Subject: Unmanned helicopter for spraying rice

Hello,

We make farm sprayers and sell them through dealers. Many of our growers farm small, flooded paddies that no tractor can enter. We want a petrol-driven unmanned helicopter that sprays from about 2 m above the crop. We expect to build 200 a year.

It must lift 15 litres (15 kg) of spray and weigh no more than 40 kg at take-off. It should spray at least 1.4 litres a minute from a line at least 1 m wide, and fly for 15 minutes on one filling of petrol. Its balance must not change noticeably as the spray runs out.

Our dealers already service one engine, so please build around it. It is an 80 cc opposed two-stroke twin giving 5.5 kW at 9,200 rpm, with a 12 V starter. Its foot has four M5 holes, 32 x 40 mm apart. Its shaft has a 1:10 taper, 17 mm across at the middle of its key, then a 12 mm end with an M5 thread. Dealers also stock 110 degree flat-fan nozzles and 8 mm spray hose.

Growers carry it between fields in a space 2.3 m long, 0.6 m wide and 0.75 m high. Parts that stick out may be folded or taken off.

It has to stand 2 g with full tanks, in the air or on landing. Pilots land on narrow banks, often tail first, so expect 100 N on whatever touches there. If the engine stops, the pilot must still be able to steer it down. One flat or failed battery must not cost him control.

It works outdoors from 0 to 50 °C, in rain and in its own spray. Dealers must be able to change blades and landing gear with hand tools.

Regards,
Product manager, field sprayers

## Design

**Loads first.** I size the structure at the 40 kg limit: 392 N in hover, 785 N at 2 g. The mass budget is 18.9 kg dry + 15 kg spray + 1.1 kg petrol = 35.0 kg.

**Design decisions**

1. **A rotor that 5.5 kW can hold up.** The main rotor is 2,230 mm across and turns at 1,400 rpm. After losses and the tail's share, 32 N m reaches the mast: 32 × 146.6 rad/s = 4.7 kW. At 40 kg the ideal hover power is 392 N × 6.5 m/s = 2.5 kW, or about 4.5 kW at an assumed efficiency of 0.57. A 1.8 m rotor would need about 5.5 kW, so it loses. Gyros in the controller replace a flybar and its linkage.

2. **From 9,180 to 1,400 rpm, with the tail's speed on the way.** A 15 mm toothed belt (30:44) drives a countershaft, and a 17-tooth pinion drives a 76-tooth gear on the mast: 6.56 to 1. One belt stage from a 20-tooth pulley would need a 131-tooth wheel, 209 mm across, and would give no shaft at tail speed. The countershaft carries 5.7 × 44/30 = 8.4 N m, so the tooth force is 8.4/0.017 = 494 N. The pinion is case-hardened 16MnCr5, the gear induction-hardened 42CrMo4, and both run in oil.

3. **Steering after the engine stops.** Two sprag freewheels sit inside the countershaft pulley, ahead of the tail take-off. The falling rotor therefore keeps the tail turning. They are rated for 2 × 17 = 34 N m, against 8.4.

4. **Blades that pull with nearly 6 kN.** Each bought carbon blade has 240 g of carbon and a 188 g nose strip: 0.24 × 0.60 × 146.6² + 0.188 × 0.69 × 146.6² = 5.9 kN. A thrust bearing in each grip passes this to a through-spindle, so the hub doesn't carry it. Lift wants the blades to rise by about 150 N m / 4,450 N m per radian = 1.9°. The forks therefore point up 2°; flat forks would force that angle into the spindle as bending. At 2 g I estimate 54 N m in the 12 mm spindle: 54/170 mm³ + 6.3 kN/113 mm² = 374 MPa, counting the grip's own pull too. Hardened 42CrMo4 yields near 900. Rubber dampers let the spindle rock 6° in its 16 mm bore.

5. **Pitch control.** Three servos, 120° apart, move a swashplate. At 20° of pitch the spinning blades twist back with about 31 N on each 40 mm arm. Both on one servo's 20 mm horn ask 1.2 N m, against 1.3 continuous. At the tail I estimate 0.35 N m, against 0.65.

6. **A tail drive without gearboxes.** The tail shaft sits 1,353 mm behind the mast, which leaves 36 mm between the two rotor discs. It must push with 32/1.353 = 24 N. A 9 mm belt with a quarter twist runs through the 38 mm boom on two equal pulleys. A shaft would need bevel gears at both ends. The boom slides in its clamps to tension the belt.

7. **Tail-first landings.** A bent tube guard touches the ground at 8.7° nose-up, before the tail rotor would at 11.1°. With 100 N on its toe, 30 mm from the leg, it sees 3 N m/116 mm³ = 26 MPa.

8. **Spray beside the mast.** Two 7.5 litre tanks hang abreast of the mast, 127 mm out. One 15 litre tank 200 mm ahead of it would move the balance by 15 × 200/35 = 86 mm. Both tanks drain through one three-way cock to a diaphragm pump. With a cock on each tank, one left shut would mean up to 7.5 × 9.81 × 0.127 = 9.3 N m of roll. This one stops after a quarter turn, which shuts off the pump and leaves the tanks joined. The two nozzles sit 1.12 m apart and are rated at 0.8 l/min each.

9. **A frame that holds gear centres without tooling.** Two 3 mm aluminium plates stand 80 mm apart. Milled decks, dowelled between them, hold mast and countershaft 93 mm apart. At 200 a year, laser-cut plate and milled decks need no casting patterns.

10. **Landing gear.** Two arches of 18 × 2 mm 6061 tube carry two skids. In a level 2 g landing each leg takes 196 N at 222 mm from its clamp: 43.5 N m/363 mm³ = 120 MPa. T6 yields at about 276, so the tube must be at T6 after bending.

11. **Two batteries, one sealed box.** A 7.4 V pack feeds servos and ignition: 6 Ah/8.3 A = 43 minutes. An 11.1 V pack feeds starter and pump, and takes over the servo supply through two converters. The controller box has a gasket, cable glands and a vent membrane, and stands on rubber. The main power cables run on the right, the radio's and the lamp's on the left; the tail's loom is tied outside the boom, away from the belt.

**How the pieces are made**

- Side plates, equipment trays and shelf: flat laser-cut 6061; the side plates' dowel holes are reamed together with the decks.
- Decks, clamps and brackets: milled 6061, with both bearing seats of a deck bored in one set-up.
- Rotor hub, grips and links: 7075, turned or milled; the main grips' forks are cut in jaws that lean 2°.
- Arches, skids and guard: bent tube, with few bend radii. The landing gear is welded.
- Exhausts: 304 stainless; bent headers, spun cones and sawn barrels, welded.
- Spray and fuel tanks: rotationally moulded HDPE, which suits hollow shapes at 400 and 200 a year.
- Bought: engine, blades, servos, bearings, freewheels, belts, pulleys, pump, nozzles, batteries and radio.

**Order of assembly**

1. Weld and coat the landing gear; clamp the rear block on it.
2. Build engine, fan and clutch on their mount; clamp it to the front arch.
3. Fit the left plate, lower deck and cross bars.
4. Build the gearbox on the upper deck and lower it through both belt loops. Close with the right plate.
5. Add exhausts, trays, boom, tail, guard and the 7.4 V battery.
6. Fit swashplate, head and rods, then the controller box.
7. Fit fuel tank, 11.1 V battery, pump, spray arms and spray tanks; bolt on the blades last.

For service, the engine slides 10 mm aft to slacken its belt. The lower deck slides off both shaft bearings, so the drive belt can come out; the tail belt also needs the tail case opened. Each blade hangs on one bolt.

**Check against the brief**

- 15 litres: the tanks hold it, 2 × 7.5, but the lift isn't shown. At 38.7 kg and 20 °C, hover takes 4.5 × (38.7/40)^1.5 = 4.3 kW of 4.7, on an assumed efficiency. The cut in mass below and a loaded hover must settle it.
- 40 kg at take-off: to be weighed. The budget says 35.0 kg, but the pieces may add up to 37.7 kg, and the changes below add about 1 kg: 38.7 kg in all, so weigh the first one.
- 1.4 l/min: not shown. The pump gives 1.6 at 12 V, but about 1.6 × 11.1/12 = 1.5 from its pack, and less as that drains. Measure it at the pack's lowest voltage; below 1.4 it needs a larger pump.
- Spray line of 1 m: met, 1.12 m.
- Spraying from 2 m: to be tested; measure the pattern under the rotor's downwash.
- 15 minutes' flight: to be tested; 1.5 litres should last about 22.
- Steady balance: met for spray while both tanks drain alike; neither can be shut alone. Burning the petrol moves the balance about 20 mm aft when the tanks are empty.
- Engine, nozzles and hose: met, with M5 holes 32 × 40 mm apart, a 1:10 taper of 17 mm, a 12 mm end, 110° nozzles and 8 mm hose; check the shaft's sizes on a sample engine.
- Transport space of 2.3 × 0.6 × 0.75 m: met at 2.03 × 0.53 × 0.66 m, blades folded at flat pitch and spray arms off. The folded blades lie in a foam cradle, which straps onto the boom ahead of the satellite antenna and comes with each machine; the model leaves it out.
- 2 g: not met on a single leg. By calculation the spindle stands it, and so do the legs in a level landing. With the whole load on one arch or one skid the legs see 240 MPa, close to yield, and a single leg would bend. The arches need 25 × 3 mm tube, with blocks and clamps to suit, skids as wide as the legs welded to them, and silencers hung lower to clear the clamps: even a single leg then sees 785 N × 222 mm/1,022 mm³ = 171 MPa. The tanks' mounts need a load test. The grip bearings see 54/0.032 = 1.7 kN, against 2.36 kN static. Very stiff blades would raise this, so measure their stiffness before release.
- 100 N at the tail: met while the set screw in the guard's rear holder grips, with 26 MPa in the guard and, even without its two braces, 100 N × 1.15 m/1,048 mm³ = 110 MPa in the boom.
- Engine stopped: met in layout; to be tested in flight.
- One battery lost: to be tested. Both supplies still meet on one controller board, so test that a shorted pack can't pull down the other. Servo peaks draw 23 × 6.5/11.1 = 13 A through the 11.1 V pack's 10 A fuse: it needs a slow fuse, and converters rated for the peak.
- 0 to 50 °C: not met in the heat. Hover margin is thin at 40 kg and shrinks in hot air, and cylinder cooling needs a tethered hover. At 50 °C, 38.7 kg would need 4.5 × (38.7/40)^1.5 × √(323/293) = 4.5 kW, but the engine weakens too and leaves the mast about 4.7 × 293/323 = 4.3. The finished machine must be brought down to 35 kg, which needs 3.9; if a piece-by-piece budget can't find those 3.7 kg, it needs a larger, slower rotor. A hover at 50 °C must confirm either.
- Rain and spray: to be tested, but the plugs of receiver, ignition, relay, antenna and both batteries aren't watertight. They need sealed plugs first.
- Dealer repairs: met with hex keys, spanners and side cutters. The landing gear is changed as one welded unit, once the exhausts, spray gear, aerials and cable ties are off.
- 200 a year: met, with no casting or injection tools.

Two dangers remain: the rotor has no brake, and the silencers have no heat shields. The countershaft needs a brake on the rotor's side of the freewheels, set by radio after landing and held off by a spring in flight; the exhausts need perforated steel shields, spaced off the hot metal. The model that follows doesn't have the brake, the shields, the wider arches, the slow fuse, the sealed plugs or the cut to 35 kg (or a larger rotor) yet, and these hold up its release.

design.py (build123d, millimetres) builds the pieces and their assembly, and ends with product, the parts list, where each made piece names the folder of its shop programs. Its other words: bodies: what moves as one, the first standing still; joins: how the copies of a body hold; joints: a tree, each at 0 in the pose drawn; loops: pins that close a linkage; couples: gears, screws, belts and cables; order: each copy with the way it comes from, and how far; show: about six seconds of the product at work; carries: the load of its use; yearly: how many are made in a year; spec: the ratings, loads, sizes and flows of such a product; drives: what moves each axis; tools: tool points with their payload; balances: it walks, flies, swims or balances; harnesses: wires and cables with their ends, holds and runs, cut to length; tolerances: datums, sizes and fits that matter, by piece. Part 1 of 5:

FILE: design.py
"""Unmanned crop spraying helicopter: 80 cc twin, 2,230 mm flybarless rotor, two 7.5 litre tanks.

x points to the aircraft's right, y forward, z up. The mast stands on the origin, the skids on z = 0.
"""
import math

from build123d import *


X, Y, Z = Vector(1, 0, 0), Vector(0, 1, 0), Vector(0, 0, 1)
SIDES = (1, -1)  # right, left
PITCH = {3: 0.5, 4: 0.7, 5: 0.8, 6: 1.0}  # ISO 261 coarse threads
CLEAR = {3: 3.4, 4: 4.5, 5: 5.5, 6: 6.6}  # ISO 273 clearance holes
SPLIT = 0.4  # half the gap between the halves of a clamp
SLIT = 1.5
TIGHT = 0.01  # an M7 seat lies so far under its nominal size
BOND = 0.03  # play of a seat that takes retaining compound
PIN_HOLE = 2.98  # for a 3 m6 dowel, ISO 2338
LEAD_IN = 0.5  # chamfer at the mouth of a seat


def sin(degrees):
    return math.sin(math.radians(degrees))


def cos(degrees):
    return math.cos(math.radians(degrees))


def tan(degrees):
    return math.tan(math.radians(degrees))


# Landing gear
TUBE_D, TUBE_WALL = 18, 2
SKID_X, SKID_Z = 256, TUBE_D / 2
REAR_ARCH_Y, FRONT_ARCH_Y, ARCH_Z, ARCH_R, LEG_ANGLE = -195, 146, 220, 150, 69
LEG_L = (ARCH_Z - SKID_Z) / sin(LEG_ANGLE)
NOTCH = 4  # a notched tube ends this far short of the other tube's axis
RUNNER_REAR_Y, LOOP_Y, LOOP_R = -220, 248, 39
RAIL_Z = 103
RAIL_X = SKID_X - (RAIL_Z - SKID_Z) / tan(LEG_ANGLE)
RAIL_L = FRONT_ARCH_Y - REAR_ARCH_Y
SADDLE_X, SADDLE_W, SADDLE_H, SADDLE_T, SADDLE_PITCH = 28, 38, 12, 12, 28

# Frame
GAP, PLATE_T = 80, 3
INNER, OUTER = GAP / 2, GAP / 2 + PLATE_T
SIDE_THREAD = 8.5
BLOCK_H = 20
ARCH_BLOCK_SCREWS = [(-8, 14.5), (8, 14.5)]
MOUNT_SCREWS, MOUNT_FRONT, MOUNT_FLOOR = [(-8, 14.5), (40, 10), (100, 10)], 112, 7
DECK_T, LOWER_DECK_Z, UPPER_DECK_Z = 12, 358, 478
FRAME_TOP = UPPER_DECK_Z + DECK_T
LOWER_DECK_SCREWS, UPPER_DECK_SCREWS = (-107, -84, -6, 16), (-118, -92, 85, 107)
DOWEL_D, DOWEL_L, DOWEL_HOLE = 6, 16, 5.98  # ISO 8735, one between each pair of a deck's screws
SPACERS = [(-213, 372), (10, 236), (112, 436), (264, 374)]
TRIM_AT, TRIM_D = (400, 266), 32
BAR, BAR_HOLES = 10, 40
TRAY_Y, TRAY_L, TRAY_T, TRAY_BARS, TRAY_Z = -167, 110, 2, (2, 45), (257, 335)
SHELF_Z, SHELF_REAR_Y, NOSE_Y, SHELF_BARS = 335, 300, 478, (293, 421)
BATTERY_TRAY_Z, BATTERY_TRAY_T, BATTERY_TRAY_H, BATTERY_TRAY_L, BATTERY_TONGUE = 285, 1.5, 14, 104, 44
BATTERY_TRAY_SCREWS = [(-64, 8.5), (25, 8.5)]  # from the middle of the battery
BARS = [(TRAY_Y + y, z - BAR / 2) for z in TRAY_Z for y in TRAY_BARS] + [(y, SHELF_Z - BAR / 2) for y in SHELF_BARS]
SWITCH_AT, LEAD_WINDOW, WINDOW_R = (-160, 372), ((88, 116), (258, 350)), 8
# Pairs of holes for cable ties: y, z and the loom's angle to the level
PLATE_TIES = {"drop": (-176, 388, 90), "tray": (-108, 348, 0), "deck": (-70, 348, 0), "module": (8, 346, 0), "shroud": (170, 374, 0), "nose": (240, 374, 0), "fuel": (289, 369, 90),
              "battery": (-195, 360, 90), "pump top": (-133, 440, 90), "pump high": (-152, 338, 90), "pump low": (-176, 254, 90),
              "relay top": (58, 360, 25), "plugs": (308, 319, -60), "sensor": (60, 260, 0)}
DECK_TIES, TIE_PITCH = {"right": (20, -123), "left": (-20, -123)}, 8

# Reduction
MODULE, GEAR_TEETH, PINION_TEETH, BACKLASH = 2, 76, 17, 0.15
GEAR_Z, GEAR_W, GEAR_WEB, GEAR_BOLT_R, GEAR_BOLTS, GEAR_PIN_Z, GEAR_FLAT = 457, 10, 4, 22, 6, 15, 14
GEAR_BORE, GEAR_RECESS = 26, 136
COUNTER_Y = -MODULE * (GEAR_TEETH + PINION_TEETH) / 2
SHAFT_FOOT_Z = 362  # lower end of mast and countershaft
PINION_FROM, PINION_TO = GEAR_Z - 1 - SHAFT_FOOT_Z, GEAR_Z + GEAR_W + 1 - SHAFT_FOOT_Z
BELT_PITCH, BELT_LAND, BELT_BACK = 5, 0.57, 1.17  # HTD 5M
CLUTCH_TEETH, COUNTER_TEETH, TAIL_TEETH = 30, 44, 16
BELT_Z, BELT_W, TAIL_BELT_W, PULLEY_HUB, BELT_TRAVEL = 395.5, 15, 9, 7.5, (-10, 3)
PULLEY_HUB_D, TAIL_PULLEY_HUB_D = 44, 22
COUNTER_D, FREEWHEEL_D, FREEWHEEL_W, FREEWHEEL_Z = 15, 35, 11, 394.5  # two CSK15P, side by side
DRIVE_KEY, FREEWHEEL_KEY = (5, 5, 18, 3), (5, 3, 22, 1.9)  # DIN 6885-1 and -3: width, height, length, depth in the shaft
BEARINGS = {"6002": (15, 32, 9), "6001": (12, 28, 8), "6801": (12, 21, 5),
            "6800": (10, 19, 5), "6807": (35, 47, 7), "688": (8, 16, 5), "686": (6, 13, 5)}  # ISO 15
PRESSED_ON = ("6001",)  # on mast and countershaft; the 0.01 of their tight fit is drawn in the bore

# Oil pan, measured from the upper deck's underside
PAN_DEPTH, PAN_GAP, PAN_WALL, PAN_FLOOR, PAN_FLANGE, PAN_BLEND, PAN_BOLT_R = 23, 2.5, 3, 2.5, 5, 5.5, 87
PAN_SCREWS = [(s * x, y) for s in SIDES for x, y in [(PAN_BOLT_R * cos(a), PAN_BOLT_R * sin(a)) for a in (76, 38, 0, -38)] + [(29, -85), (21, -114)]]
PAN_DOWELS, BREATHER_AT = [(0, PAN_BOLT_R), (29, -98)], (-14, 66)
LIP_SEALS, LIP_SEAL_W = [(0, 15, 26), (COUNTER_Y, 17, 30)], 7  # DIN 3760: y, shaft, seat

# Engine
ENGINE_Y, ENGINE_Z = 214.3, ARCH_Z + BLOCK_H  # set by the 800 mm belt
ENGINE_BOLTS, CYLINDER_Z, CRANKCASE_H = [Vector(s * 16, y, 0) for s in SIDES for y in (-14, 26)], 38, 68
SHROUD_W, SHROUD_L, SHROUD_H, SHROUD_T, SHROUD_EYE, SHROUD_SCREW = 226, 136, 46, 1, 90, (80, 8.5)
BAFFLE_W, BAFFLE_L, BAFFLE_LIP, BAFFLE_SCREW = SHROUD_W - 4 * SHROUD_T, SHROUD_L / 2 - SHROUD_T - 0.1, 14, (24, 27)
SKIRT_X, SKIRT_Y, SKIRT_H = 47, 32, 46
FAN_D, FAN_SEAT, FAN_HUB, FAN_PLATE, FAN_RIM, FAN_VANES, VANE_H = 124, 17, 30, 4, (96, 12), 12, 21
# The crank screw, at 7 N m, draws the fan onto its taper through clutch and bearings
FAN_TAPER, CRANK_GAP, CRANK_WASHER_T = 1 / 10, 1, 3
FAN_Z, CLUTCH_Z, BELL_Z, CRANK_TOP = 326, 357, 364, 418
CRANK_END = CRANK_TOP - CRANK_GAP - ENGINE_Z
BELL_BEARINGS, BELL_SEAT = (381, CRANK_TOP - 5), 28
FAN_KEY_Z, BELL_KEY_Z = 342, 403
CLUTCH_D, SHOE_R, SHOE_ANGLE, SHOE_SLOT, NECK_RELIEF = 59.6, 19, -150, 5, (22, 10.2)
KEY_W, KEY_L = 4, 18  # DIN 6885 for a 12 mm shaft
THROTTLE_Y, THROTTLE_Z, THROTTLE_SERVO_Y = ENGINE_Y + 56, 272, ENGINE_Y + 136
STARTER_Y, FUEL_NIPPLE, HOSE_HOLE = -56, Vector(-22, 64, 32), 18
PORT_X, PORT_Z, PORT_BOLTS, FLANGE_T = 70, 244, 34, 4

# Exhausts
SILENCER_X, SILENCER_Z, SILENCER_D, SILENCER_L, SILENCER_WALL, CONE_L = 27.5, 176, 50, 255, 0.8, 60
HEADER_D, HEADER_WALL, HEADER_R, HEADER_ANGLE, HEADER_END = 20, 1.5, 36, 20, 72
HEADER_DROP = PORT_Z - 1 - SILENCER_Z
HEADER_RUN = (PORT_X - SILENCER_X) / sin(HEADER_ANGLE)
HEADER_TAIL = HEADER_R * tan(HEADER_ANGLE / 2) + HEADER_END
SILENCER_Y = ENGINE_Y - HEADER_RUN * cos(HEADER_ANGLE) - HEADER_TAIL + 6
CONE_R, CONE_KNUCKLE, OUTLET_D, OUTLET_L = 14, 2, 14, 34
BUFFER_AT, BUFFER_H = Vector(20, SADDLE_W / 2, 14.5), 15  # on the arch block
HANGER_W, HANGER_T, HANGER_FOOT, HANGER_SLOT = 12, 1.5, 26, 6
HANGER_WAY = Vector(BUFFER_AT.X - SILENCER_X, 0, ARCH_Z + BUFFER_AT.Z - SILENCER_Z)
HANGER_RISE = round(HANGER_WAY.length - SILENCER_D / 2)

# Servos: standard size case
SERVO_L, SERVO_W, SERVO_UP, SERVO_DOWN, SERVO_MID = 40.4, 20, 10, 26.7, -10.1
SERVO_EARS, EAR_T, EAR_HOLES, SERVO_WINDOW = 54.5, 2.5, (49.5, 10), 41
SERVO_LEAD = Vector(SERVO_MID - SERVO_L / 2, 0, -23)
HORN, TAIL_HORN, HORN_TOP = 20, 7, 17
BALL_D, BALL_FOOT, BALL_TOP, EYE_L, ROD_SHORT = 7, 5, 4, 15, 7  # ball links; a rod ends ROD_SHORT before each ball
SERVO_BALL = HORN_TOP + BALL_FOOT
SERVO_ANGLES, SERVO_Z, SERVO_BRACKET_T, SERVO_FEET = (270, 30, 150), 510, 8, (7, -9)
LINK_L, LEVER_T, PIVOT_L = 31, 5, 5.2

# Swashplate and head
MAST_D, SWASH_Z, SWASH_DROP, SWASH_R, SWASH_TOP_R = 15, 557, 11, 45, 36
SWASH_BORE, SWASH_BALL_D, SWASH_BALL_W, RACE_D, RACE_W = 17, 25, 14, 30, 10  # ISO 12240-1 series E
GUIDE_R, GUIDE_T, GUIDE_FEET, GUIDE_PIN_D, GUIDE_BUSH_D = 60, 8, 12, 5, 7.5
HUB_Z, HUB_HALF, HUB_T, HUB_BOLT_Z, BUTTON_H = 637, 27, 30, -30, 8
SPINDLE_D, TEETER_BORE, DAMPER_D, DAMPER_L = 12, 16, 22, 8  # the spindle can rock 6 degrees each way
DAMPER_SQUEEZE = 1  # each shim presses so far into its damper, which keeps the rotor centred
MAST_L = HUB_Z - HUB_T / 2 - SHAFT_FOOT_Z
DRIVER_PIVOT, DRIVER_L, DRIVER_BALL = (16, -47), 26, (26, 12.5)
ROTOR_D, ROTOR_AZIMUTH, HOVER_PITCH = 2230, -34.3, 5
PRECONE = 2  # each fork points its blade up, so that the blade's pull balances its lift
GRIP_WASHER_T = 3
PITCH_ARM, GRIP_FLAT, ARM_BASE, ARM_SCREWS, ARM_BEVEL = 40, 15.5, 8, (41, 49), 2
# Along a blade's axis, from the rotor's centre
MAIN_GRIP = dict(d=34, start=29, outer_bearing=61, bearing="6001", web=18, shim=0.5, thrust=(SPINDLE_D, 28, 11), room=28.5, collar=82, fork=92, fork_d=40, bolt=120, end=134, root=18, pin=10, flat=17.75)
TAIL_GRIP = dict(d=19, start=9, outer_bearing=19.5, bearing="686", web=10, shim=0.5, thrust=(6, 14, 5), room=14.5, collar=33, fork=36, fork_d=22, bolt=45, end=52, root=7, pin=5, flat=10.2)
# Blade bolts: shoulder and its length, thread and its length, head and its height, key
MAIN_BOLT, TAIL_BOLT = (MAIN_GRIP["pin"], 35, 8, 13, 16, 7, 5), (TAIL_GRIP["pin"], 20, 4, 8, 9, 4, 2.5)
TAIL_ROTOR_D, TAIL_PITCH, TAIL_END_PLAY = 403, 6, 0.3
# Blade stations: distance from the bolt, chord, thickness; section NACA 00xx
MAIN_BLADE = dict(nose=20, edge=1.0, stations=[(-18, 44, 40), (26, 44, 40), (140, 80, 10), (ROTOR_D / 2 - MAIN_GRIP["bolt"], 80, 10)])
TAIL_BLADE = dict(nose=9, edge=0.8, stations=[(-7, 22, 15), (10, 22, 15), (45, 38, 4.6), (TAIL_ROTOR_D / 2 - TAIL_GRIP["bolt"], 38, 4.6)])
STRIP_X, STRIP_L, STRIP_W, STRIP_T, STRIP_R, STRIP_SLOT = 570, 840, 10, 3, 1.4, 3.1

# Boom
BOOM_D, BOOM_WALL, BOOM_Z, BOOM_FRONT_Y, TAIL_Y = 38, 1, 426, -132, -1353  # set by the 2,600 mm belt, which the boom tensions as it slides in its clamps
CLAMP_T, CLAMP_X, CLAMP_HALF, CAP_H, CAP_R = 14, 25, 31, 16, 23
BOOM_CRADLES, CRADLE_SCREW_Z = (-145, -208), (-8, -22)
ANTENNA_Y, ANTENNA_D, ANTENNA_H, POST_L = -812, 90, 16, 56
BRACE_D, BRACE_WALL, BRACE_FRAME, BRACE_LUG, BRACE_FOOT, BRACE_TOP, BRACE_EYE_L = 8, 2, (-208, 286), (20, -23), 6, 5, 16
BRACE_FROM = Vector(OUTER + BRACE_FOOT, *BRACE_FRAME)
BRACE_TO = Vector(BRACE_LUG[0] + BRACE_FOOT, ANTENNA_Y, BOOM_Z + BRACE_LUG[1])
BRACE_L = math.floor((BRACE_TO - BRACE_FROM).length) - 2 * BRACE_EYE_L
GUARD_D, GUARD_WALL, GUARD_R, GUARD_ANGLE = 12, 1.5, 30, 55
GUARD_Y, GUARD_TOP, GUARD_LOW, GUARD_DROP, GUARD_CLAMP_Y = TAIL_Y - 40, 443, 180, 31, -1095
GUARD_DOWN = GUARD_TOP - GUARD_LOW - GUARD_R
GUARD_UP = (BOOM_Z - GUARD_DROP - GUARD_LOW - 2 * GUARD_R * (1 - cos(GUARD_ANGLE))) / sin(GUARD_ANGLE)
GUARD_LEVEL = GUARD_CLAMP_Y + 12 - GUARD_Y - GUARD_R * (1 + 2 * sin(GUARD_ANGLE)) - GUARD_UP * cos(GUARD_ANGLE)

# Tail case, measured from the tail shaft's middle
CASE_W, CASE_H, CASE_FROM, CASE_L, CHEEK_T = 44, 58, 40, 40, 6
CHEEK_X = CASE_W / 2 + CHEEK_T
CASE_SCREWS = [(y, z) for y in (46, 60) for z in (24, -24)]
POST_SCREWS = [(GUARD_Y - TAIL_Y, z) for z in (7, -7)]
PINCH_AT = (73, -24)
TAIL_ROTOR_X, TAIL_SHAFT_D, TAIL_SHAFT_L = 80, 8, 117
TAIL_BALL = (16.75, -14)
YOKE_Z = -TAIL_BALL[1] * sin(TAIL_PITCH) + LINK_L  # inboard of the tail rotor's plane
SLIDER_X = TAIL_ROTOR_X - YOKE_Z - 12
TAIL_BRACKET_Z, TAIL_BRACKET_T, TAIL_BRACKET_W, TAIL_BRACKET_SCREWS = 8, 8, 15, (48, 58)
CRANK_IN, CRANK_OUT, CRANK_W, CRANK_PIN, CRANK_SLOT, TAIL_SERVO_Y = 22, 36, 8, 4, (3.1, 6.5), 106
FORK_Z = TAIL_BRACKET_Z + TAIL_BRACKET_T + 0.1
TAIL_SERVO_X = SLIDER_X + CRANK_IN - TAIL_HORN

# Controller box
BOX_Y, BOX_Z, BOX_W, BOX_L, BOX_H, BOX_T, BOX_WALL, BOX_R, BOX_BLEND = -329, 452, 110, 190, 40, 2, 2.5, 4.5, 6.5
BOX_FEET, DAMPER_H, LEDGE_H = (66, 140), 12, 10
LID_SCREWS = [(s * (BOX_W / 2 - BOX_R), k * y) for s in SIDES for k in SIDES for y in (30, BOX_L / 2 - BOX_R)]
GASKET_T, GASKET_GAP, COLLAR_D, BOX_VENT_AT = 2, 1.4, 6, (30, -52)  # free and squeezed
BOARD_W, BOARD_L, BOARD_T, BOARD_Y, BOARD_HOLES = 90, 112, 1.6, -6, (82, 72)
SOCKET_X, GLAND_D, GLAND_Z = {"battery": 28, "power": 0, "servos": -28}, 16, 19
BOARD_PEGS = [(SOCKET_X["power"], 1, 7), (SOCKET_X["servos"], 1, 8), (0, -1, 4)]  # Micro-Fit 3.0 sockets: x, end of the board, pins in a row
SERVO_BATTERY, SERVO_BATTERY_Y, BATTERY_STRAP_X = (66, 38, 38), -201, 18
MAIN_BATTERY, MAIN_BATTERY_Y = (60, 140, 36), 395
IGNITION_AT, RELAY_AT, UNIT_SCREWS = (-2, 300), (64, 325), 36
IGNITION_SIZE, RELAY_SIZE, RECEIVER_SIZE = (56, 46, 24), (26, 44, 26), (44, 28, 15)

# Tanks
TANK_X, TANK_Z, TANK_W, TANK_L, TANK_H, TANK_WALL = 127, 204, 140, 260, 246, 2.5
TANK_CORNER, TANK_EDGE, TANK_RIDGE, TANK_SLOPE, DRAFT = 40, 14, -25, 15, 1
NECK_D, NECK_L, NECK_BORE, NECK_LEAD = 60, 48, 46, 6
NECK_Z = TANK_H + TANK_RIDGE * tan(TANK_SLOPE)
NECK_WAY = Vector(sin(TANK_SLOPE), 0, cos(TANK_SLOPE))
VENT_AT = Vector(36, 92, NECK_Z - 36 * tan(TANK_SLOPE))
DRAIN_AT, DRAIN_WAY = Vector(12, 0, 12 * tan(DRAFT)), Vector(sin(DRAFT), 0, -cos(DRAFT))
VENT_HOLE, DRAIN_HOLE = 8, 12
SEAL_T, SEAL_GAP = 2, 1.6  # a cap's seal, free and squeezed
STRAP_Y, STRAP_W, STRAP_T, STRAP_Z, GROOVE = 45, 6, 1, (240, 434), 3
TANK_CRADLE_Y, TANK_CRADLE_T, TANK_CRADLE_SCREWS = 75, 8, (275, 420)
# The fuel tank is measured from the centre of its round front
FUEL_Y, FUEL_W, FUEL_REAR, FUEL_H, FUEL_R, FUEL_STRAP_Y, WIDE_STRAP = 346, 140, 45, 124, 14, -21, 20
FUEL_NECK_Y, FUEL_NECK_D, FUEL_NECK_L, FUEL_NECK_BORE, PICKUP_AT, SUMP = 30, 38, 24, 24, Vector(-26, 4, FUEL_H), (76, 24, 7)

# Spray gear
CROSS_Y, ARM_Y, ARM_RISE, ARM_D, ARM_WALL, ARM_L, DIHEDRAL = -30, 35, 42, 12, 2, 368, 2.5
SPRAY_BRACKET_T, SPRAY_HEAD, SPRAY_PINCH, SOCKET_H, SOCKET_FLOOR, NOZZLE_OUT = 10, 22, 11, 28, 14, 329
CROSS_L = round(2 * (RAIL_X - SOCKET_FLOOR)) - 1
PUMP_HANGER_X, PUMP_HANGER_SCREWS, PUMP_HANGER_H, PUMP_FEET, PUMP_AXIS = 55, 28, 20, (50, 40), -27
PUMP_Z = RAIL_Z - PUMP_HANGER_H / 2 - PLATE_T
PUMP_IN, PUMP_OUT = Vector(104, 0, PUMP_AXIS), Vector(20, -26, PUMP_AXIS + 8)


# ---------------------------------------------------------------- Features

def at(point=(0, 0, 0), z=None, x=None, y=None):
    """A place, given by its origin and one or two of its axes."""
    if z is None:
        z = Z if y is None else x.cross(y)
    elif y is not None:
        x = y.cross(z)
    if x is None:
        x = Y.cross(z) if abs(z.Y) < 0.9 else z.cross(Z)
    return Location(Plane(origin=point, x_dir=x, z_dir=z))


def boss(d, start, way, length, mode=Mode.ADD):
    with Locations(at(start, way)):
        Cylinder(d / 2, length, align=(Align.CENTER, Align.CENTER, Align.MIN), mode=mode)


def hole(d, start, way, depth):
    boss(d, start, way, depth, Mode.SUBTRACT)


def tapped(size, start, way, depth):
    """A blind thread, drilled three pitches deeper."""
    hole(size, start, way, depth)
    hole(size - PITCH[size], start, way, depth + 3 * PITCH[size])


def block(xs, ys, zs, mode=Mode.ADD):
    with Locations((sum(xs) / 2, sum(ys) / 2, sum(zs) / 2)):
        Box(abs(xs[1] - xs[0]), abs(ys[1] - ys[0]), abs(zs[1] - zs[0]), mode=mode)


def window(xs, ys, radius, mode=Mode.SUBTRACT):
    with Locations((sum(xs) / 2, sum(ys) / 2)):
        RectangleRounded(abs(xs[1] - xs[0]), abs(ys[1] - ys[0]), radius, mode=mode)


def outline(points, radius):
    """A polygon with rounded corners; a third number gives a corner its own radius."""
    with BuildSketch(mode=Mode.PRIVATE) as shape:
        Polygon(*[p[:2] for p in points], align=None)
        for x, y, *own in points:
            if r := own[0] if own else radius:
                fillet(shape.vertices().sort_by_distance((x, y, 0))[0], r)
    return shape.sketch


def both_sides(points):
    """The right half of an outline, closed by its mirror image."""
    return points + [(-x, *rest) for x, *rest in reversed(points)]


def blended(plan, radius):
    """A plan with its inside corners rounded for a cutter; a negative radius rounds those of a pocket."""
    with BuildSketch(mode=Mode.PRIVATE) as shape:
        add(plan)
        offset(amount=radius)
        offset(amount=-radius)
    return shape.sketch


def channel(width, height, t):
    """The section of a sheet bent into a U that stands on y = 0."""
    half = width / 2
    return outline(both_sides([(half, 0, 2 * t), (half, height), (half - t, height), (half - t, t, t)]), 0)


def lead_in(d, start, way):
    with Locations(at(start, way)):
        Cone(d / 2 + LEAD_IN, d / 2 - LEAD_IN, 2 * LEAD_IN, align=(Align.CENTER, Align.CENTER, Align.MIN), mode=Mode.SUBTRACT)


def parallel_key(key):
    """Form A; its underside lies on x = 0."""
    width, height, length, _ = key
    with BuildPart() as part:
        with BuildSketch(Plane.YZ):
            SlotOverall(length, width, rotation=90)
        extrude(amount=height)
    return part.part


def key_place(key, shaft, z):
    return Pos(shaft / 2 - key[3], 0, z)


def key_seat(key, shaft, z):
    add(key_place(key, shaft, z) * parallel_key(key), mode=Mode.SUBTRACT)


def keyway_top(key, bore):
    return bore / 2 + key[1] - key[3] + 0.2


def keyway(key, bore):
    block((0, keyway_top(key, bore)), (-key[0] / 2, key[0] / 2), (-40, 40), Mode.SUBTRACT)


def half_section(outside, inside=(), edge=0.3):
    """The section of a turned piece from rows of (diameter, from, to), with both ends chamfered."""
    with BuildSketch(Plane.XZ, mode=Mode.PRIVATE) as section:
        for rows, mode in ((outside, Mode.ADD), (inside, Mode.SUBTRACT)):
            for d, low, high in rows:
                with Locations((d / 4, (low + high) / 2)):
                    Rectangle(d / 2, high - low, mode=mode)
        if edge:
            levels = section.vertices().group_by(Axis.Y)
            chamfer([v for v in levels[0] + levels[-1] if v.X > 0.1], edge)
    return section.sketch


def ring(outside, inside, length, edge=0):
    with BuildPart() as part:
        revolve(half_section([(outside, 0, length)], [(inside, 0, length)] if inside else [], edge), Axis.Z)
    return part.part


def tube_along(path, d, wall):
    with BuildSketch(Plane(path @ 0, z_dir=path % 0), mode=Mode.PRIVATE) as section:
        Circle(d / 2)
        Circle(d / 2 - wall, mode=Mode.SUBTRACT)
    sweep(section.sketch, path)


def side_threads(places):
    """M4 threads in both faces that meet the side plates."""
    for side in SIDES:
        for y, z in places:
            tapped(4, (side * INNER, y, z), -side * X, SIDE_THREAD)


# Sockets of bought units: width, height and depth, and the mouth in the unit's own frame
XT30, XT60, XH = (10.4, 5.4, 6.2), (15.7, 8.4, 8.2), {pins: (2.5 * pins + 2.5, 5.9, 5.2) for pins in (2, 3, 4)}  # AMASS XT, JST XH
SUPERSEAL = (14.2, 13.2, 12.2)  # AMP Superseal 1.5, two ways
CONTACTS = {XT30: (2, 5, 2), XT60: (2, 7.2, 3.5), SUPERSEAL: (2, 6, 1.5), **{size: (pins, 2.5, 0.7) for pins, size in XH.items()}}  # number, pitch, diameter
SOCKETS = {
    "servo battery": (XT60, at((0, -SERVO_BATTERY[1] / 2, 22), -Y)), "receiver": (XH[4], at((-8, -RECEIVER_SIZE[1] / 2, 8), -Y)), "antenna": (XH[4], at((0, 24, 0), -Z)),
    "start": (XT60, at((MAIN_BATTERY[0] / 2, -42, 22), X, Y)), "feed": (XT30, at((MAIN_BATTERY[0] / 2, -18, 22), X, Y)),
    "ignition": (XH[3], at((IGNITION_SIZE[0] / 2, -4, 12), X, Y)), "sensor": (XH[3], at((-12, -IGNITION_SIZE[1] / 2, 15), -Y)), "coil": (XH[2], at((RELAY_SIZE[0] / 2, 4, 16), X, Y)),
    "pump": (SUPERSEAL, at((20, -PUMP_OUT.Y, PUMP_AXIS), Y)),
}


def sockets(*names):
    for size, mouth in (SOCKETS[name] for name in names):
        with Locations(mouth):
            Box(*size, align=(Align.CENTER, Align.CENTER, Align.MAX), mode=Mode.SUBTRACT)
        pins, pitch, d = CONTACTS[size]
        for place in GridLocations(pitch, 0, pins, 1):
            boss(d, (mouth * place * Pos(0, 0, -0.5)).position, -mouth.z_axis.direction, size[2])


def ear_holes():
    return [(SERVO_MID + a * EAR_HOLES[0] / 2, b * EAR_HOLES[1] / 2) for a in SIDES for b in SIDES]


def gear_outline(teeth):
    """Involute teeth of 20 degrees, the first on +x."""
    pitch_r = MODULE * teeth / 2
    base, root, tip = pitch_r * cos(20), pitch_r - 1.25 * MODULE, pitch_r + MODULE

    def point(r, tooth, flank):
        roll = math.acos(min(base / r, 1))
        half = (math.pi * MODULE / 2 - BACKLASH) / (2 * pitch_r) + tan(20) - math.radians(20) - math.tan(roll) + roll
        angle = 2 * math.pi * tooth / teeth + flank * half
        return Vector(r * math.cos(angle), r * math.sin(angle))

    foot, edges = max(base, root), []
    for k in range(teeth):
        for flank in SIDES:
            edges.append(Edge.make_three_point_arc(*[point(r, k, flank) for r in (foot, (foot + tip) / 2, tip)]))
            if foot > root:
                edges.append(Edge.make_line(point(root, k, flank), point(foot, k, flank)))
        edges.append(Edge.make_three_point_arc(point(tip, k, -1), point(tip, k, 0), point(tip, k, 1)))
        edges.append(Edge.make_line(point(root, k, 1), point(root, k + 1, -1)))
    return Face(Wire(edges))


# ---------------------------------------------------------------- Landing gear

def leg_way(side):
    """Up an arch's leg."""
    return Vector(-side * cos(LEG_ANGLE), 0, sin(LEG_ANGLE))


def arch_foot(side):
    return Vector(side * SKID_X, 0, SKID_Z - ARCH_Z)


def make_skid_arch():
    with BuildPart() as part:
        with BuildLine() as path:
            FilletPolyline(*[arch_foot(s) + leg_way(s) * up for s, up in ((1, NOTCH), (1, LEG_L), (-1, LEG_L), (-1, NOTCH))], radius=ARCH_R)
        tube_along(path.wire(), TUBE_D, TUBE_WALL)
        for side in SIDES:
            hole(TUBE_D, arch_foot(side) - Y * TUBE_D, Y, 2 * TUBE_D)
    return part.part


def make_skid_runner():
    """Its nose loops up and back to the front arch."""
    with BuildPart() as part:
        with BuildLine(Plane.YZ) as path:
            Line((RUNNER_REAR_Y, 0), (LOOP_Y, 0))
            ThreePointArc((LOOP_Y, 0), (LOOP_Y + LOOP_R, LOOP_R), (LOOP_Y, 2 * LOOP_R))
            Line((LOOP_Y, 2 * LOOP_R), (FRONT_ARCH_Y + NOTCH, 2 * LOOP_R))
        tube_along(path.wire(), TUBE_D, TUBE_WALL)
        hole(TUBE_D, (0, FRONT_ARCH_Y, 2 * LOOP_R + TUBE_D), -Z, 2 * TUBE_D)
    return part.part


def make_skid_rail():
    with BuildPart() as part:
        revolve(half_section([(TUBE_D, NOTCH, RAIL_L - NOTCH)], [(TUBE_D - 2 * TUBE_WALL, 0, RAIL_L)], 0), Axis.Z)
        for z in (0, RAIL_L):
            hole(TUBE_D, (0, -TUBE_D, z), Y, 2 * TUBE_D)
    return part.part


def make_runner_plug():
    with BuildPart() as part:
        revolve(half_section([(TUBE_D - 2 * TUBE_WALL + 0.09, -11, 0), (TUBE_D, 0, 5)], [(10, -11, 1)], 1), Axis.Z)
    return part.part


def make_saddle():
    with BuildPart() as part:
        with BuildSketch():
            add(outline(both_sides([(SADDLE_W / 2, SPLIT), (SADDLE_W / 2, SADDLE_H)]), 1))
            Circle(TUBE_D / 2, mode=Mode.SUBTRACT)
        extrude(amount=SADDLE_T / 2, both=True)
        for side in SIDES:
            hole(CLEAR[4], (side * SADDLE_PITCH / 2, 0, 0), Y, SADDLE_H)
    return part.part


# ---------------------------------------------------------------- Frame

def arch_seat(front):
    """A block between the plates that sits on an arch."""
    block((-INNER, INNER), (-SADDLE_W / 2, front), (SPLIT, BLOCK_H))
    hole(TUBE_D, (-INNER, 0, 0), X, GAP)
    for place in GridLocations(2 * SADDLE_X, SADDLE_PITCH, 2, 2):
        tapped(4, place.position + Z * SPLIT, Z, 9)


def make_arch_block():
    with BuildPart() as part:
        arch_seat(SADDLE_W / 2)
        side_threads(ARCH_BLOCK_SCREWS)
        for side in SIDES:
            tapped(4, (side * BUFFER_AT.X, BUFFER_AT.Y, BUFFER_AT.Z), -Y, 11.5)
    return part.part


def make_engine_mount():
    """The engine slides aft in the slots to take its belt, and forward to tension it."""
    crank, (slack, tight) = Y * (ENGINE_Y - FRONT_ARCH_Y), BELT_TRAVEL
    with BuildPart() as part:
        arch_seat(MOUNT_FRONT)
        side_threads(MOUNT_SCREWS)
        with BuildSketch():
            window((-27, 27), (24, MOUNT_FRONT - 5), 6.5, Mode.ADD)
        extrude(amount=BLOCK_H - MOUNT_FLOOR, mode=Mode.SUBTRACT)
        with BuildSketch(), Locations(*[crank + bolt + Y * (slack + tight) / 2 for bolt in ENGINE_BOLTS]):
            SlotCenterToCenter(tight - slack, CLEAR[5], rotation=90)
        extrude(amount=BLOCK_H, mode=Mode.SUBTRACT)
        hole(20, crank, Z, BLOCK_H)
    return part.part


def frame_screw_places():
    return ([(REAR_ARCH_Y + y, ARCH_Z + z) for y, z in ARCH_BLOCK_SCREWS] + [(FRONT_ARCH_Y + y, ARCH_Z + z) for y, z in MOUNT_SCREWS]
            + [(y, LOWER_DECK_Z + DECK_T / 2) for y in LOWER_DECK_SCREWS] + SPACERS + BARS + [TRIM_AT]
            + [(y, BOOM_Z + z) for y in BOOM_CRADLES for z in CRADLE_SCREW_Z] + [(y, UPPER_DECK_Z + DECK_T / 2) for y in UPPER_DECK_SCREWS])


def dowels_between(screws):
    return [(a + b) / 2 for a, b in zip(screws[::2], screws[1::2])]


def deck_dowel_places():
    return [(y, z + DECK_T / 2) for z, screws in ((LOWER_DECK_Z, LOWER_DECK_SCREWS), (UPPER_DECK_Z, UPPER_DECK_SCREWS)) for y in dowels_between(screws)]


def side_plate_blank():
    """Drawn with the aircraft's y and z. Both plates have all holes."""
    edge = [(-222, 222), (262, 222), (402, 248), (430, 276), (430, SHELF_Z), (SHELF_REAR_Y, SHELF_Z, 0.5), (SHELF_REAR_Y, 380), (156, 420, 20), (117, FRAME_TOP), (78, FRAME_TOP),
            (78, 448), (-78, 448), (-78, FRAME_TOP), (-128, FRAME_TOP), (-165, 440, 20), (-222, 440)]
    engine_window = both_sides([(46, ENGINE_Z + 2), (46, 306), (75, 306), (75, 358)])  # cylinder and shroud stand out here
    with BuildPart() as part:
        with BuildSketch():
            add(outline(edge, 4))
            with Locations((REAR_ARCH_Y, ARCH_Z), (FRONT_ARCH_Y, ARCH_Z)):
                Circle(TUBE_D / 2 + 1, mode=Mode.SUBTRACT)
            with Locations((ENGINE_Y + sum(BELT_TRAVEL) / 2, 0)):
                add(outline(engine_window, 4), mode=Mode.SUBTRACT)
            with Locations((ENGINE_Y + FUEL_NIPPLE.Y, ENGINE_Z + FUEL_NIPPLE.Z)):  # fuel hose and carburettor needles
                Circle(HOSE_HOLE / 2, mode=Mode.SUBTRACT)
            for ys, zs in (((-192, -92), (268, 318)), ((-146, -118), (346, 386)), ((-122, -88), (384, 434)), ((-28, 28), (384, 432)),
                           LEAD_WINDOW, ((90, 130), (368, 402)), ((-196, -158), (398, 428))):
                window(ys, zs, WINDOW_R)
            for side in SIDES:  # slots for the straps
                y = side * STRAP_Y
                window((y - 6, y + 6), (STRAP_Z[0] - 6, STRAP_Z[0]), 2)
                window((y - 6, y + 6), (STRAP_Z[1], STRAP_Z[1] + 6), 2)
            with Locations((FUEL_Y + FUEL_STRAP_Y, SHELF_Z)):
                RectangleRounded(WIDE_STRAP + 4, 7, 1.5, mode=Mode.SUBTRACT)
            with Locations((THROTTLE_SERVO_Y + SERVO_MID, THROTTLE_Z)):
                RectangleRounded(SERVO_WINDOW, SERVO_W + 0.6, 1, mode=Mode.SUBTRACT)
                with GridLocations(*EAR_HOLES, 2, 2):
                    Circle(CLEAR[3] / 2, mode=Mode.SUBTRACT)
            with Locations(IGNITION_AT, RELAY_AT), GridLocations(0, UNIT_SCREWS, 1, 2):
                Circle(CLEAR[3] / 2, mode=Mode.SUBTRACT)
            for y, z, angle in PLATE_TIES.values():
                with Locations((y, z)), PolarLocations(TIE_PITCH / 2, 2, angle + 90):
                    Circle(CLEAR[3] / 2, mode=Mode.SUBTRACT)
            with Locations((MAIN_BATTERY_Y, BATTERY_TRAY_Z)):
                window((-56, -4), (12, 36), 5)  # the battery's plugs
                with Locations(*BATTERY_TRAY_SCREWS):
                    Circle(CLEAR[4] / 2, mode=Mode.SUBTRACT)
            with Locations(SWITCH_AT):
                Circle(3.1, mode=Mode.SUBTRACT)
            with Locations(*frame_screw_places(), BRACE_FRAME, *[(s * TANK_CRADLE_Y, z) for s in SIDES for z in TANK_CRADLE_SCREWS]):
                Circle(CLEAR[4] / 2, mode=Mode.SUBTRACT)
        extrude(amount=PLATE_T)
    return part.part


def make_side_plate():
    with BuildPart() as part:
        add(side_plate_blank())
        for y, z in deck_dowel_places():
            hole(DOWEL_D + 0.02, (y, z, 0), Z, PLATE_T)
    return part.part


def make_hose_grommet():
    lips = [(HOSE_HOLE + 2, z, z + 1) for z in (-1, PLATE_T)]
    with BuildPart() as part:
        revolve(half_section([(HOSE_HOLE, 0, PLATE_T), *lips], [(13, -1, PLATE_T + 1)]), Axis.Z)
    return part.part


def make_window_grommet():
    """Lines the window that the plug leads and the starter's wires pass."""
    with BuildPart() as part:
        for grow, low, high, mode in ((0, 0, PLATE_T, Mode.ADD), (1.5, -1, 0, Mode.ADD), (1.5, PLATE_T, PLATE_T + 1, Mode.ADD), (-1.5, -1, PLATE_T + 1, Mode.SUBTRACT)):
            with BuildSketch(Plane.XY.offset(low)):
                window(*[(a - grow, b + grow) for a, b in LEAD_WINDOW], WINDOW_R + grow, Mode.ADD)
            extrude(amount=high - low, mode=mode)
    return part.part


def bearing_seat(name, start, way, through, tight=TIGHT):
    """Its shoulder touches the outer ring only."""
    _, d, width = BEARINGS[name]
    hole(d - tight, start, way, width)
    hole(d - 4, start, way, through)
    lead_in(d - tight, start, way)


def deck_edges(screws):
    """Threads and dowel holes in both faces that meet the side plates."""
    side_threads([(y, DECK_T / 2) for y in screws])
    for side in SIDES:
        for y in dowels_between(screws):
            hole(DOWEL_HOLE, (side * INNER, y, DECK_T / 2), -side * X, DOWEL_L - 1)


def swash_servo_place(angle):
    """Lying on its side, with the horn's ball under the swashplate's."""
    return Rot(0, 0, angle) * at((SWASH_R - HORN, SERVO_BALL, SERVO_Z), -Y, -X)


def deck_top_screws():
    """Under the servo brackets and the swash guide."""
    feet = [(swash_servo_place(a) * Pos(x, 0, -SERVO_BRACKET_T / 2)).position for a in SERVO_ANGLES for x in SERVO_FEET]
    return [(p.X, p.Y) for p in feet] + [(s * GUIDE_FEET / 2, -GUIDE_R) for s in SIDES]


def pan_plan(grow):
    """Round the tips of gear and pinion."""
    with BuildSketch(mode=Mode.PRIVATE) as plan:
        for y, teeth in ((0, GEAR_TEETH), (COUNTER_Y, PINION_TEETH)):
            with Locations((0, y)):
                Circle(MODULE * (teeth + 2) / 2 + PAN_GAP + grow)
    return blended(plan.sketch, PAN_BLEND + PAN_WALL - grow)


def pan_flange():
    with BuildSketch(mode=Mode.PRIVATE) as plan:
        add(pan_plan(PAN_WALL))
        window((-34, 34), (-119, -50), 10, Mode.ADD)
        with Locations(*PAN_SCREWS, *PAN_DOWELS):
            Circle(4)
    return blended(plan.sketch, PAN_BLEND)


def make_upper_deck():
    """It is also the lid of the oil pan."""
    with BuildSketch() as spine:
        add(outline(both_sides([(INNER, -128), (INNER, 114), (22, 114), (22, 93, 6)]), 2))
        Circle(52)
        fillet([v for v in spine.vertices() if abs(abs(v.X) - INNER) < 0.01 and abs(v.Y) < 50], 10)
    with BuildSketch() as lid:
        add([spine.sketch, pan_flange()])
    with BuildPart() as part:
        extrude(spine.sketch, DECK_T, Z)
        extrude(blended(lid.sketch, PAN_BLEND - 0.3), PAN_FLANGE, Z)
        bearing_seat("6002", (0, 0, 0), Z, DECK_T)
        bearing_seat("6001", (0, COUNTER_Y, 0), Z, DECK_T)
        hole(6, (*BREATHER_AT, 0), Z, DECK_T)
        for x, y in deck_top_screws():
            hole(CLEAR[4], (x, y, 0), Z, DECK_T)
        for x, y in PAN_SCREWS:
            tapped(3, (x, y, 0), Z, 6.5)
        for x, y in PAN_DOWELS:
            hole(3.02, (x, y, 0), Z, DECK_T)
        for x, y in DECK_TIES.values():
            for side in SIDES:
                hole(CLEAR[3], (x + side * TIE_PITCH / 2, y, 0), Z, DECK_T)
        deck_edges(UPPER_DECK_SCREWS)
    return part.part


def make_oil_pan():
    """Holds 80 ml of ISO VG 100 gear oil, in which the teeth dip. Its flange takes anaerobic sealant."""
    floor = -PAN_DEPTH
    with BuildPart() as part:
        extrude(pan_flange(), PAN_FLANGE, -Z)
        extrude(pan_plan(PAN_WALL), PAN_DEPTH + PAN_FLOOR, -Z)
        extrude(pan_plan(0), PAN_DEPTH, -Z, mode=Mode.SUBTRACT)
        for y, _, seat in LIP_SEALS:
            boss(seat + 8, (0, y, floor), -Z, LIP_SEAL_W + 1.5)
            hole(seat, (0, y, floor), -Z, LIP_SEAL_W)
            hole(seat - 6, (0, y, floor), -Z, PAN_DEPTH)
            lead_in(seat, (0, y, floor), -Z)
        for places, d in ((PAN_SCREWS, CLEAR[3]), (PAN_DOWELS, PIN_HOLE)):
            for x, y in places:
                hole(d, (x, y, 0), -Z, PAN_FLANGE)
    return part.part


def lip_seal(shaft, seat):  # its garter spring is left out
    """DIN 3760 A, open toward +z."""
    r, outer, w = shaft / 2, seat / 2 + 0.04, LIP_SEAL_W
    with BuildPart() as part:
        revolve(Plane.XZ * outline([(r + 1.5, 0), (outer, 0), (outer, w), (outer - 1.4, w), (outer - 1.4, 2), (r + 2.3, 2), (r + 2.3, w - 0.4), (r + 1.6, w - 0.4), (r, 5)], 0), Axis.Z)
    return part.part


def make_breather():
    with BuildPart() as part:
        add(hexagon(10, 7, 2))
        boss(6, (0, 0, 0), -Z, 7)
        hole(2, (0, 0, 0), -Z, 7)
    return part.part


def make_lower_deck():
    """Its H7 seats slide off both bearings, so that the belts can be changed."""
    with BuildPart() as part:
        extrude(outline(both_sides([(INNER, -115), (INNER, -77), (18, -62, 10), (18, -28, 10), (INNER, -13), (INNER, 24)]), 2), DECK_T)
        bearing_seat("6001", (0, 0, DECK_T), -Z, DECK_T, 0)
        bearing_seat("6001", (0, COUNTER_Y, DECK_T), -Z, DECK_T, 0)
        deck_edges(LOWER_DECK_SCREWS)
    return part.part


def round_spacer(d):
    with BuildPart() as part:
        revolve(half_section([(d, -INNER, INNER)]), Axis.Z)
        for side in SIDES:
            tapped(4, (0, 0, side * INNER), -side * Z, SIDE_THREAD)
    return part.part


def make_frame_spacer():
    return round_spacer(9)


def make_trim_weight():
    """Brings the centre of mass under the mast when the aircraft is fuelled."""
    return round_spacer(TRIM_D)


def make_cross_bar():
    with BuildPart() as part:
        Box(GAP, BAR, BAR)
        side_threads([(0, 0)])
        for side in SIDES:
            hole(4, (side * BAR_HOLES / 2, 0, BAR / 2), -Z, BAR)
    return part.part


def make_equipment_tray():
    front = SERVO_BATTERY_Y - TRAY_Y + SERVO_BATTERY[1] / 2
    with BuildPart() as part:
        with BuildSketch():
            RectangleRounded(GAP - 4, TRAY_L, 4)
            with Locations(*[(s * BAR_HOLES / 2, y) for s in SIDES for y in TRAY_BARS]):
                Circle(CLEAR[4] / 2, mode=Mode.SUBTRACT)
            for x in (BATTERY_STRAP_X, -BATTERY_STRAP_X):
                window((x - 7, x + 7), (front, front + 4), 1.5)
        extrude(amount=TRAY_T)
    return part.part


def make_nose_shelf():
    rear = SHELF_BARS[0] - BAR / 2 - SHELF_REAR_Y
    with BuildPart() as part:
        with BuildSketch():
            add(outline(both_sides([(INNER - 1, rear, 3), (INNER - 1, 12, 0.5), (FUEL_W / 2, 12, 3), (FUEL_W / 2, FUEL_Y - SHELF_REAR_Y), (OUTER + 3, 112), (OUTER + 3, NOSE_Y - SHELF_REAR_Y)]), 12))
            with Locations(*[(s * BAR_HOLES / 2, y - SHELF_REAR_Y) for s in SIDES for y in SHELF_BARS]):
                Circle(CLEAR[4] / 2, mode=Mode.SUBTRACT)
            with Locations((0, FUEL_Y + PICKUP_AT.Y - SHELF_REAR_Y)):  # the fuel tank's sump sits here
                SlotOverall(SUMP[0] + 2, SUMP[1] + 2, mode=Mode.SUBTRACT)
            window((-34, 34), (131, 164), 12)  # hand hold
        extrude(amount=PLATE_T)
    return part.part


def battery_tongue():
    window((-BATTERY_TONGUE / 2, BATTERY_TONGUE / 2), (0, MAIN_BATTERY[1] / 2), 6, Mode.ADD)


def make_battery_tray():
    with BuildPart() as part:
        extrude(Plane.XZ.offset(MAIN_BATTERY[1] / 2) * channel(GAP, BATTERY_TRAY_H, BATTERY_TRAY_T), BATTERY_TRAY_L, Y)
        with BuildSketch():
            battery_tongue()
        extrude(amount=BATTERY_TRAY_T)
        for y, z in BATTERY_TRAY_SCREWS:
            hole(CLEAR[4], (-INNER, y, z), X, GAP)
    return part.part


def make_tank_cradle():
    """Drawn from the middle of the tank's floor."""
    back, wall, reach = OUTER - TANK_X, -TANK_W / 2, 50
    top = TANK_CRADLE_SCREWS[1] - TANK_Z + 10
    with BuildPart() as part:
        extrude(outline([(back, top), (back, 12), (wall - 2, -11, 10), (reach, -4), (reach, reach * tan(DRAFT)), (0, 0, 0), (wall, -wall * tan(DRAFT), 10), (wall, top)], 2), TANK_CRADLE_T / 2, both=True)
        for z in TANK_CRADLE_SCREWS:
            tapped(4, (back, z - TANK_Z, 0), X, SIDE_THREAD)
    return part.part


# ---------------------------------------------------------------- Engine, clutch and exhausts

def make_engine():
    """Opposed twin with the carburettor in front and the starter behind."""
    carb_y, carb_z = THROTTLE_Y - ENGINE_Y, THROTTLE_Z - ENGINE_Z
    with BuildPart() as part:
        with BuildSketch():
            RectangleRounded(68, 68, 16)
        extrude(amount=CRANKCASE_H)
        with Locations((0, 0, 75)):
            Cone(26, 18, 14)
        boss(46, (-108, 0, CYLINDER_Z), X, 216)
        for side in SIDES:
            with BuildSketch(*[Plane.YZ.offset(side * x) for x in range(48, 109, 6)]):  # cooling fins
                with Locations((0, CYLINDER_Z)):
                    RectangleRounded(62, 62, 14)
            extrude(amount=1, both=True)
            boss(18, (side * 108, 0, CYLINDER_Z), side * X, 26)  # shielded plug cap
            block((side * (PORT_X - 23), side * (PORT_X + 23)), (-14, 14), (PORT_Z - ENGINE_Z, 24))
            hole(HEADER_D - 2 * HEADER_WALL, (side * PORT_X, 0, 0), Z, 24)
            for x in (PORT_X - PORT_BOLTS / 2, PORT_X + PORT_BOLTS / 2):
                hole(4, (side * x, 0, PORT_Z - ENGINE_Z), Z, 10)
        for place in GridLocations(2 * BAFFLE_SCREW[0], 2 * BAFFLE_SCREW[1], 2, 2):
            hole(4, place.position + Z * CRANKCASE_H, -Z, 11)
        boss(36, (0, STARTER_Y, 8), Z, 60)  # starter motor
        block((-16, 16), (STARTER_Y, -30), (56, 68))
        block((-14, 14), (30, 72), (carb_z - 12, carb_z + 12))  # carburettor
        boss(30, (0, 72, carb_z), Y, 18)  # air filter
        boss(4, FUEL_NIPPLE, X, 9)  # barb
        hole(6.1, (14, carb_y, carb_z), -X, 20)
        hole(20.1, (0, 0, 82), -Z, 68)
        for bolt in ENGINE_BOLTS:
            hole(5, bolt, Z, 13)
    return part.part


def taper_d(z):
    """The crank's taper at a height above the floor; FAN_SEAT is its size at the middle of the key."""
    return FAN_SEAT + (FAN_KEY_Z - z) * FAN_TAPER


def crank_taper(low, high, origin, mode=Mode.ADD):
    with Locations((0, 0, (low + high) / 2 - origin)):
        Cone(taper_d(low) / 2, taper_d(high) / 2, high - low, mode=mode)

def make_crankshaft():
    """Drawn from the engine's foot."""
    step, clutch, top = FAN_Z - CRANK_GAP - ENGINE_Z, CLUTCH_Z - ENGINE_Z, CRANK_END
    with BuildPart() as part:
        revolve(half_section([(20, 14.1, step), (12, step, top)], [(5, top - 13, top)]), Axis.Z)
        crank_taper(FAN_Z - CRANK_GAP, CLUTCH_Z - CRANK_GAP, ENGINE_Z)
        key_seat(DRIVE_KEY, FAN_SEAT, FAN_KEY_Z - ENGINE_Z)
        block((3.5, 7), (-KEY_W / 2, KEY_W / 2), (clutch + 2, clutch + 2 + KEY_L), Mode.SUBTRACT)
    return part.part


def make_throttle_lever():
    """Drawn from the carburettor's middle, along the spindle."""
    face = INNER - HORN_TOP
    with BuildPart() as part:
        boss(6, (0, 0, -5.9), Z, face + 5.9)
        with BuildSketch(Plane.XY.offset(face)):
            SlotCenterPoint((HORN / 2, 0), (HORN, 0), 9)
        extrude(amount=LEVER_T)
        hole(3, (HORN, 0, face), Z, LEVER_T)
    return part.part


def fan_disc(height):
    (recess, rim), top = FAN_RIM, CLUTCH_Z - FAN_Z
    with BuildPart(mode=Mode.PRIVATE) as disc:
        revolve(half_section([(FAN_D, -rim, height), (FAN_HUB, height, top)], [(recess, -rim, 0), (taper_d(CLUTCH_Z), 0, top)]), Axis.Z)
        crank_taper(FAN_Z, CLUTCH_Z, FAN_Z, Mode.SUBTRACT)
    return disc.part


def make_cooling_fan():
    """Its rim is the engine's flywheel. The vanes lean back, and give 0.08 m3/s at 1.3 kPa and 9,200 rpm."""
    with BuildPart() as part:
        add(fan_disc(FAN_PLATE))
        with BuildSketch(Plane.XY.offset(FAN_PLATE)), PolarLocations(FAN_D / 2 - 12, FAN_VANES):
            SlotOverall(25, 3, rotation=-30)
        extrude(amount=VANE_H)
        keyway(DRIVE_KEY, FAN_SEAT)
    return part.part


def baffle_tongue():
    """The part of a baffle that lies on the crankcase."""
    with BuildSketch(mode=Mode.PRIVATE) as plan:
        window((2 - SKIRT_X, SKIRT_X - 2), (0.3, SKIRT_Y + 10), 2, Mode.ADD)
        Circle(26.5, mode=Mode.SUBTRACT)
        with Locations(*both_sides([BAFFLE_SCREW])):
            Circle(CLEAR[4] / 2, mode=Mode.SUBTRACT)
    return plan.sketch


def make_cylinder_baffle():
    """Half of the shroud's floor. Its skirts keep the air between the fins."""
    t, x, z = SHROUD_T, *SHROUD_SCREW
    section = [(SKIRT_Y, t - SKIRT_H), (SKIRT_Y + t, t - SKIRT_H), (SKIRT_Y + t, 0, t), (BAFFLE_L, 0, 2 * t),
               (BAFFLE_L, BAFFLE_LIP), (BAFFLE_L - t, BAFFLE_LIP), (BAFFLE_L - t, t, t), (SKIRT_Y, t, 2 * t)]
    with BuildPart() as part:
        extrude(Plane.YZ * outline(section, 0), BAFFLE_W / 2, both=True)
        block((-SKIRT_X, SKIRT_X), (0, SKIRT_Y + 3 * t), (-SKIRT_H, t), Mode.SUBTRACT)
        extrude(baffle_tongue(), t, Z)
        for side in SIDES:
            hole(4.2, (side * x, BAFFLE_L, z), -Y, t)  # M3 clinch nuts
    return part.part


def make_fan_shroud():
    """Drawn on its back, as it is bent. It leads the fan's air to both cylinders."""
    x, z = SHROUD_SCREW
    with BuildPart() as part:
        extrude(Plane.XZ * channel(SHROUD_W, SHROUD_H, SHROUD_T), SHROUD_L / 2 - 2 * SHROUD_T, both=True)
        extrude(Plane.YZ * channel(SHROUD_L, SHROUD_H, SHROUD_T), SHROUD_W / 2 - 2 * SHROUD_T, both=True)
        hole(SHROUD_EYE, (0, 0, 0), Z, SHROUD_T)
        for side in SIDES:
            hole(CLEAR[3] + 0.2, (side * x, -SHROUD_L / 2, SHROUD_H - z), Y, SHROUD_L)
    return part.part


def clutch_blank():
    return revolve(half_section([(24, 0, 9), (CLUTCH_D, 9, 21), (20, 21, 23), (14.5, 23, 24)], [(12, 0, 24)]), Axis.Z, mode=Mode.PRIVATE)


def make_clutch():
    """Two leading shoes on springy necks, which swing out against the liner."""
    with BuildSketch() as slot:
        SlotArc(Edge.make_circle(SHOE_R, start_angle=SHOE_ANGLE, end_angle=0), SHOE_SLOT)
        SlotCenterPoint((SHOE_R + 7, 0), (SHOE_R + 14, 0), SHOE_SLOT)
        with PolarLocations(NECK_RELIEF[0], 1, SHOE_ANGLE):
            Circle(NECK_RELIEF[1] / 2)
    with BuildPart() as part:
        add(clutch_blank())
        for angle in (0, 180):
            extrude(Pos(0, 0, 9) * Rot(0, 0, angle) * slot.sketch, 12, Z, mode=Mode.SUBTRACT)
        block((0, 7.8), (-KEY_W / 2, KEY_W / 2), (0, 24), Mode.SUBTRACT)
    return part.part


def make_clutch_key():
    with BuildPart() as part:
        block((3.5, 3.5 + KEY_W), (-KEY_W / 2, KEY_W / 2), (0, KEY_L))
    return part.part


def make_clutch_bell():
    low, high = (z - BELL_Z for z in BELL_BEARINGS)
    shoulder = BELT_Z - pulley_half(BELT_W) - BELL_Z
    with BuildPart() as part:
        revolve(half_section([(68, 0, 19.5), (36, 19.5, shoulder), (BELL_SEAT - BOND, shoulder, high + 5)],
                             [(64, 0, 16), (21 - TIGHT, 16, low + 5), (18, low + 5, high), (21 - TIGHT, high, high + 5)]), Axis.Z)
        for place in PolarLocations(25, 6, 30):  # vents
            hole(8, place.position, Z, 20)
        key_seat(DRIVE_KEY, BELL_SEAT, BELL_KEY_Z - BELL_Z)
    return part.part


def make_clutch_liner():
    return ring(63.9, 60, 15, 0.3)


def make_bell_spacer():
    return ring(15, 12.1, BELL_BEARINGS[1] - BELL_BEARINGS[0] - 5, 0.2)
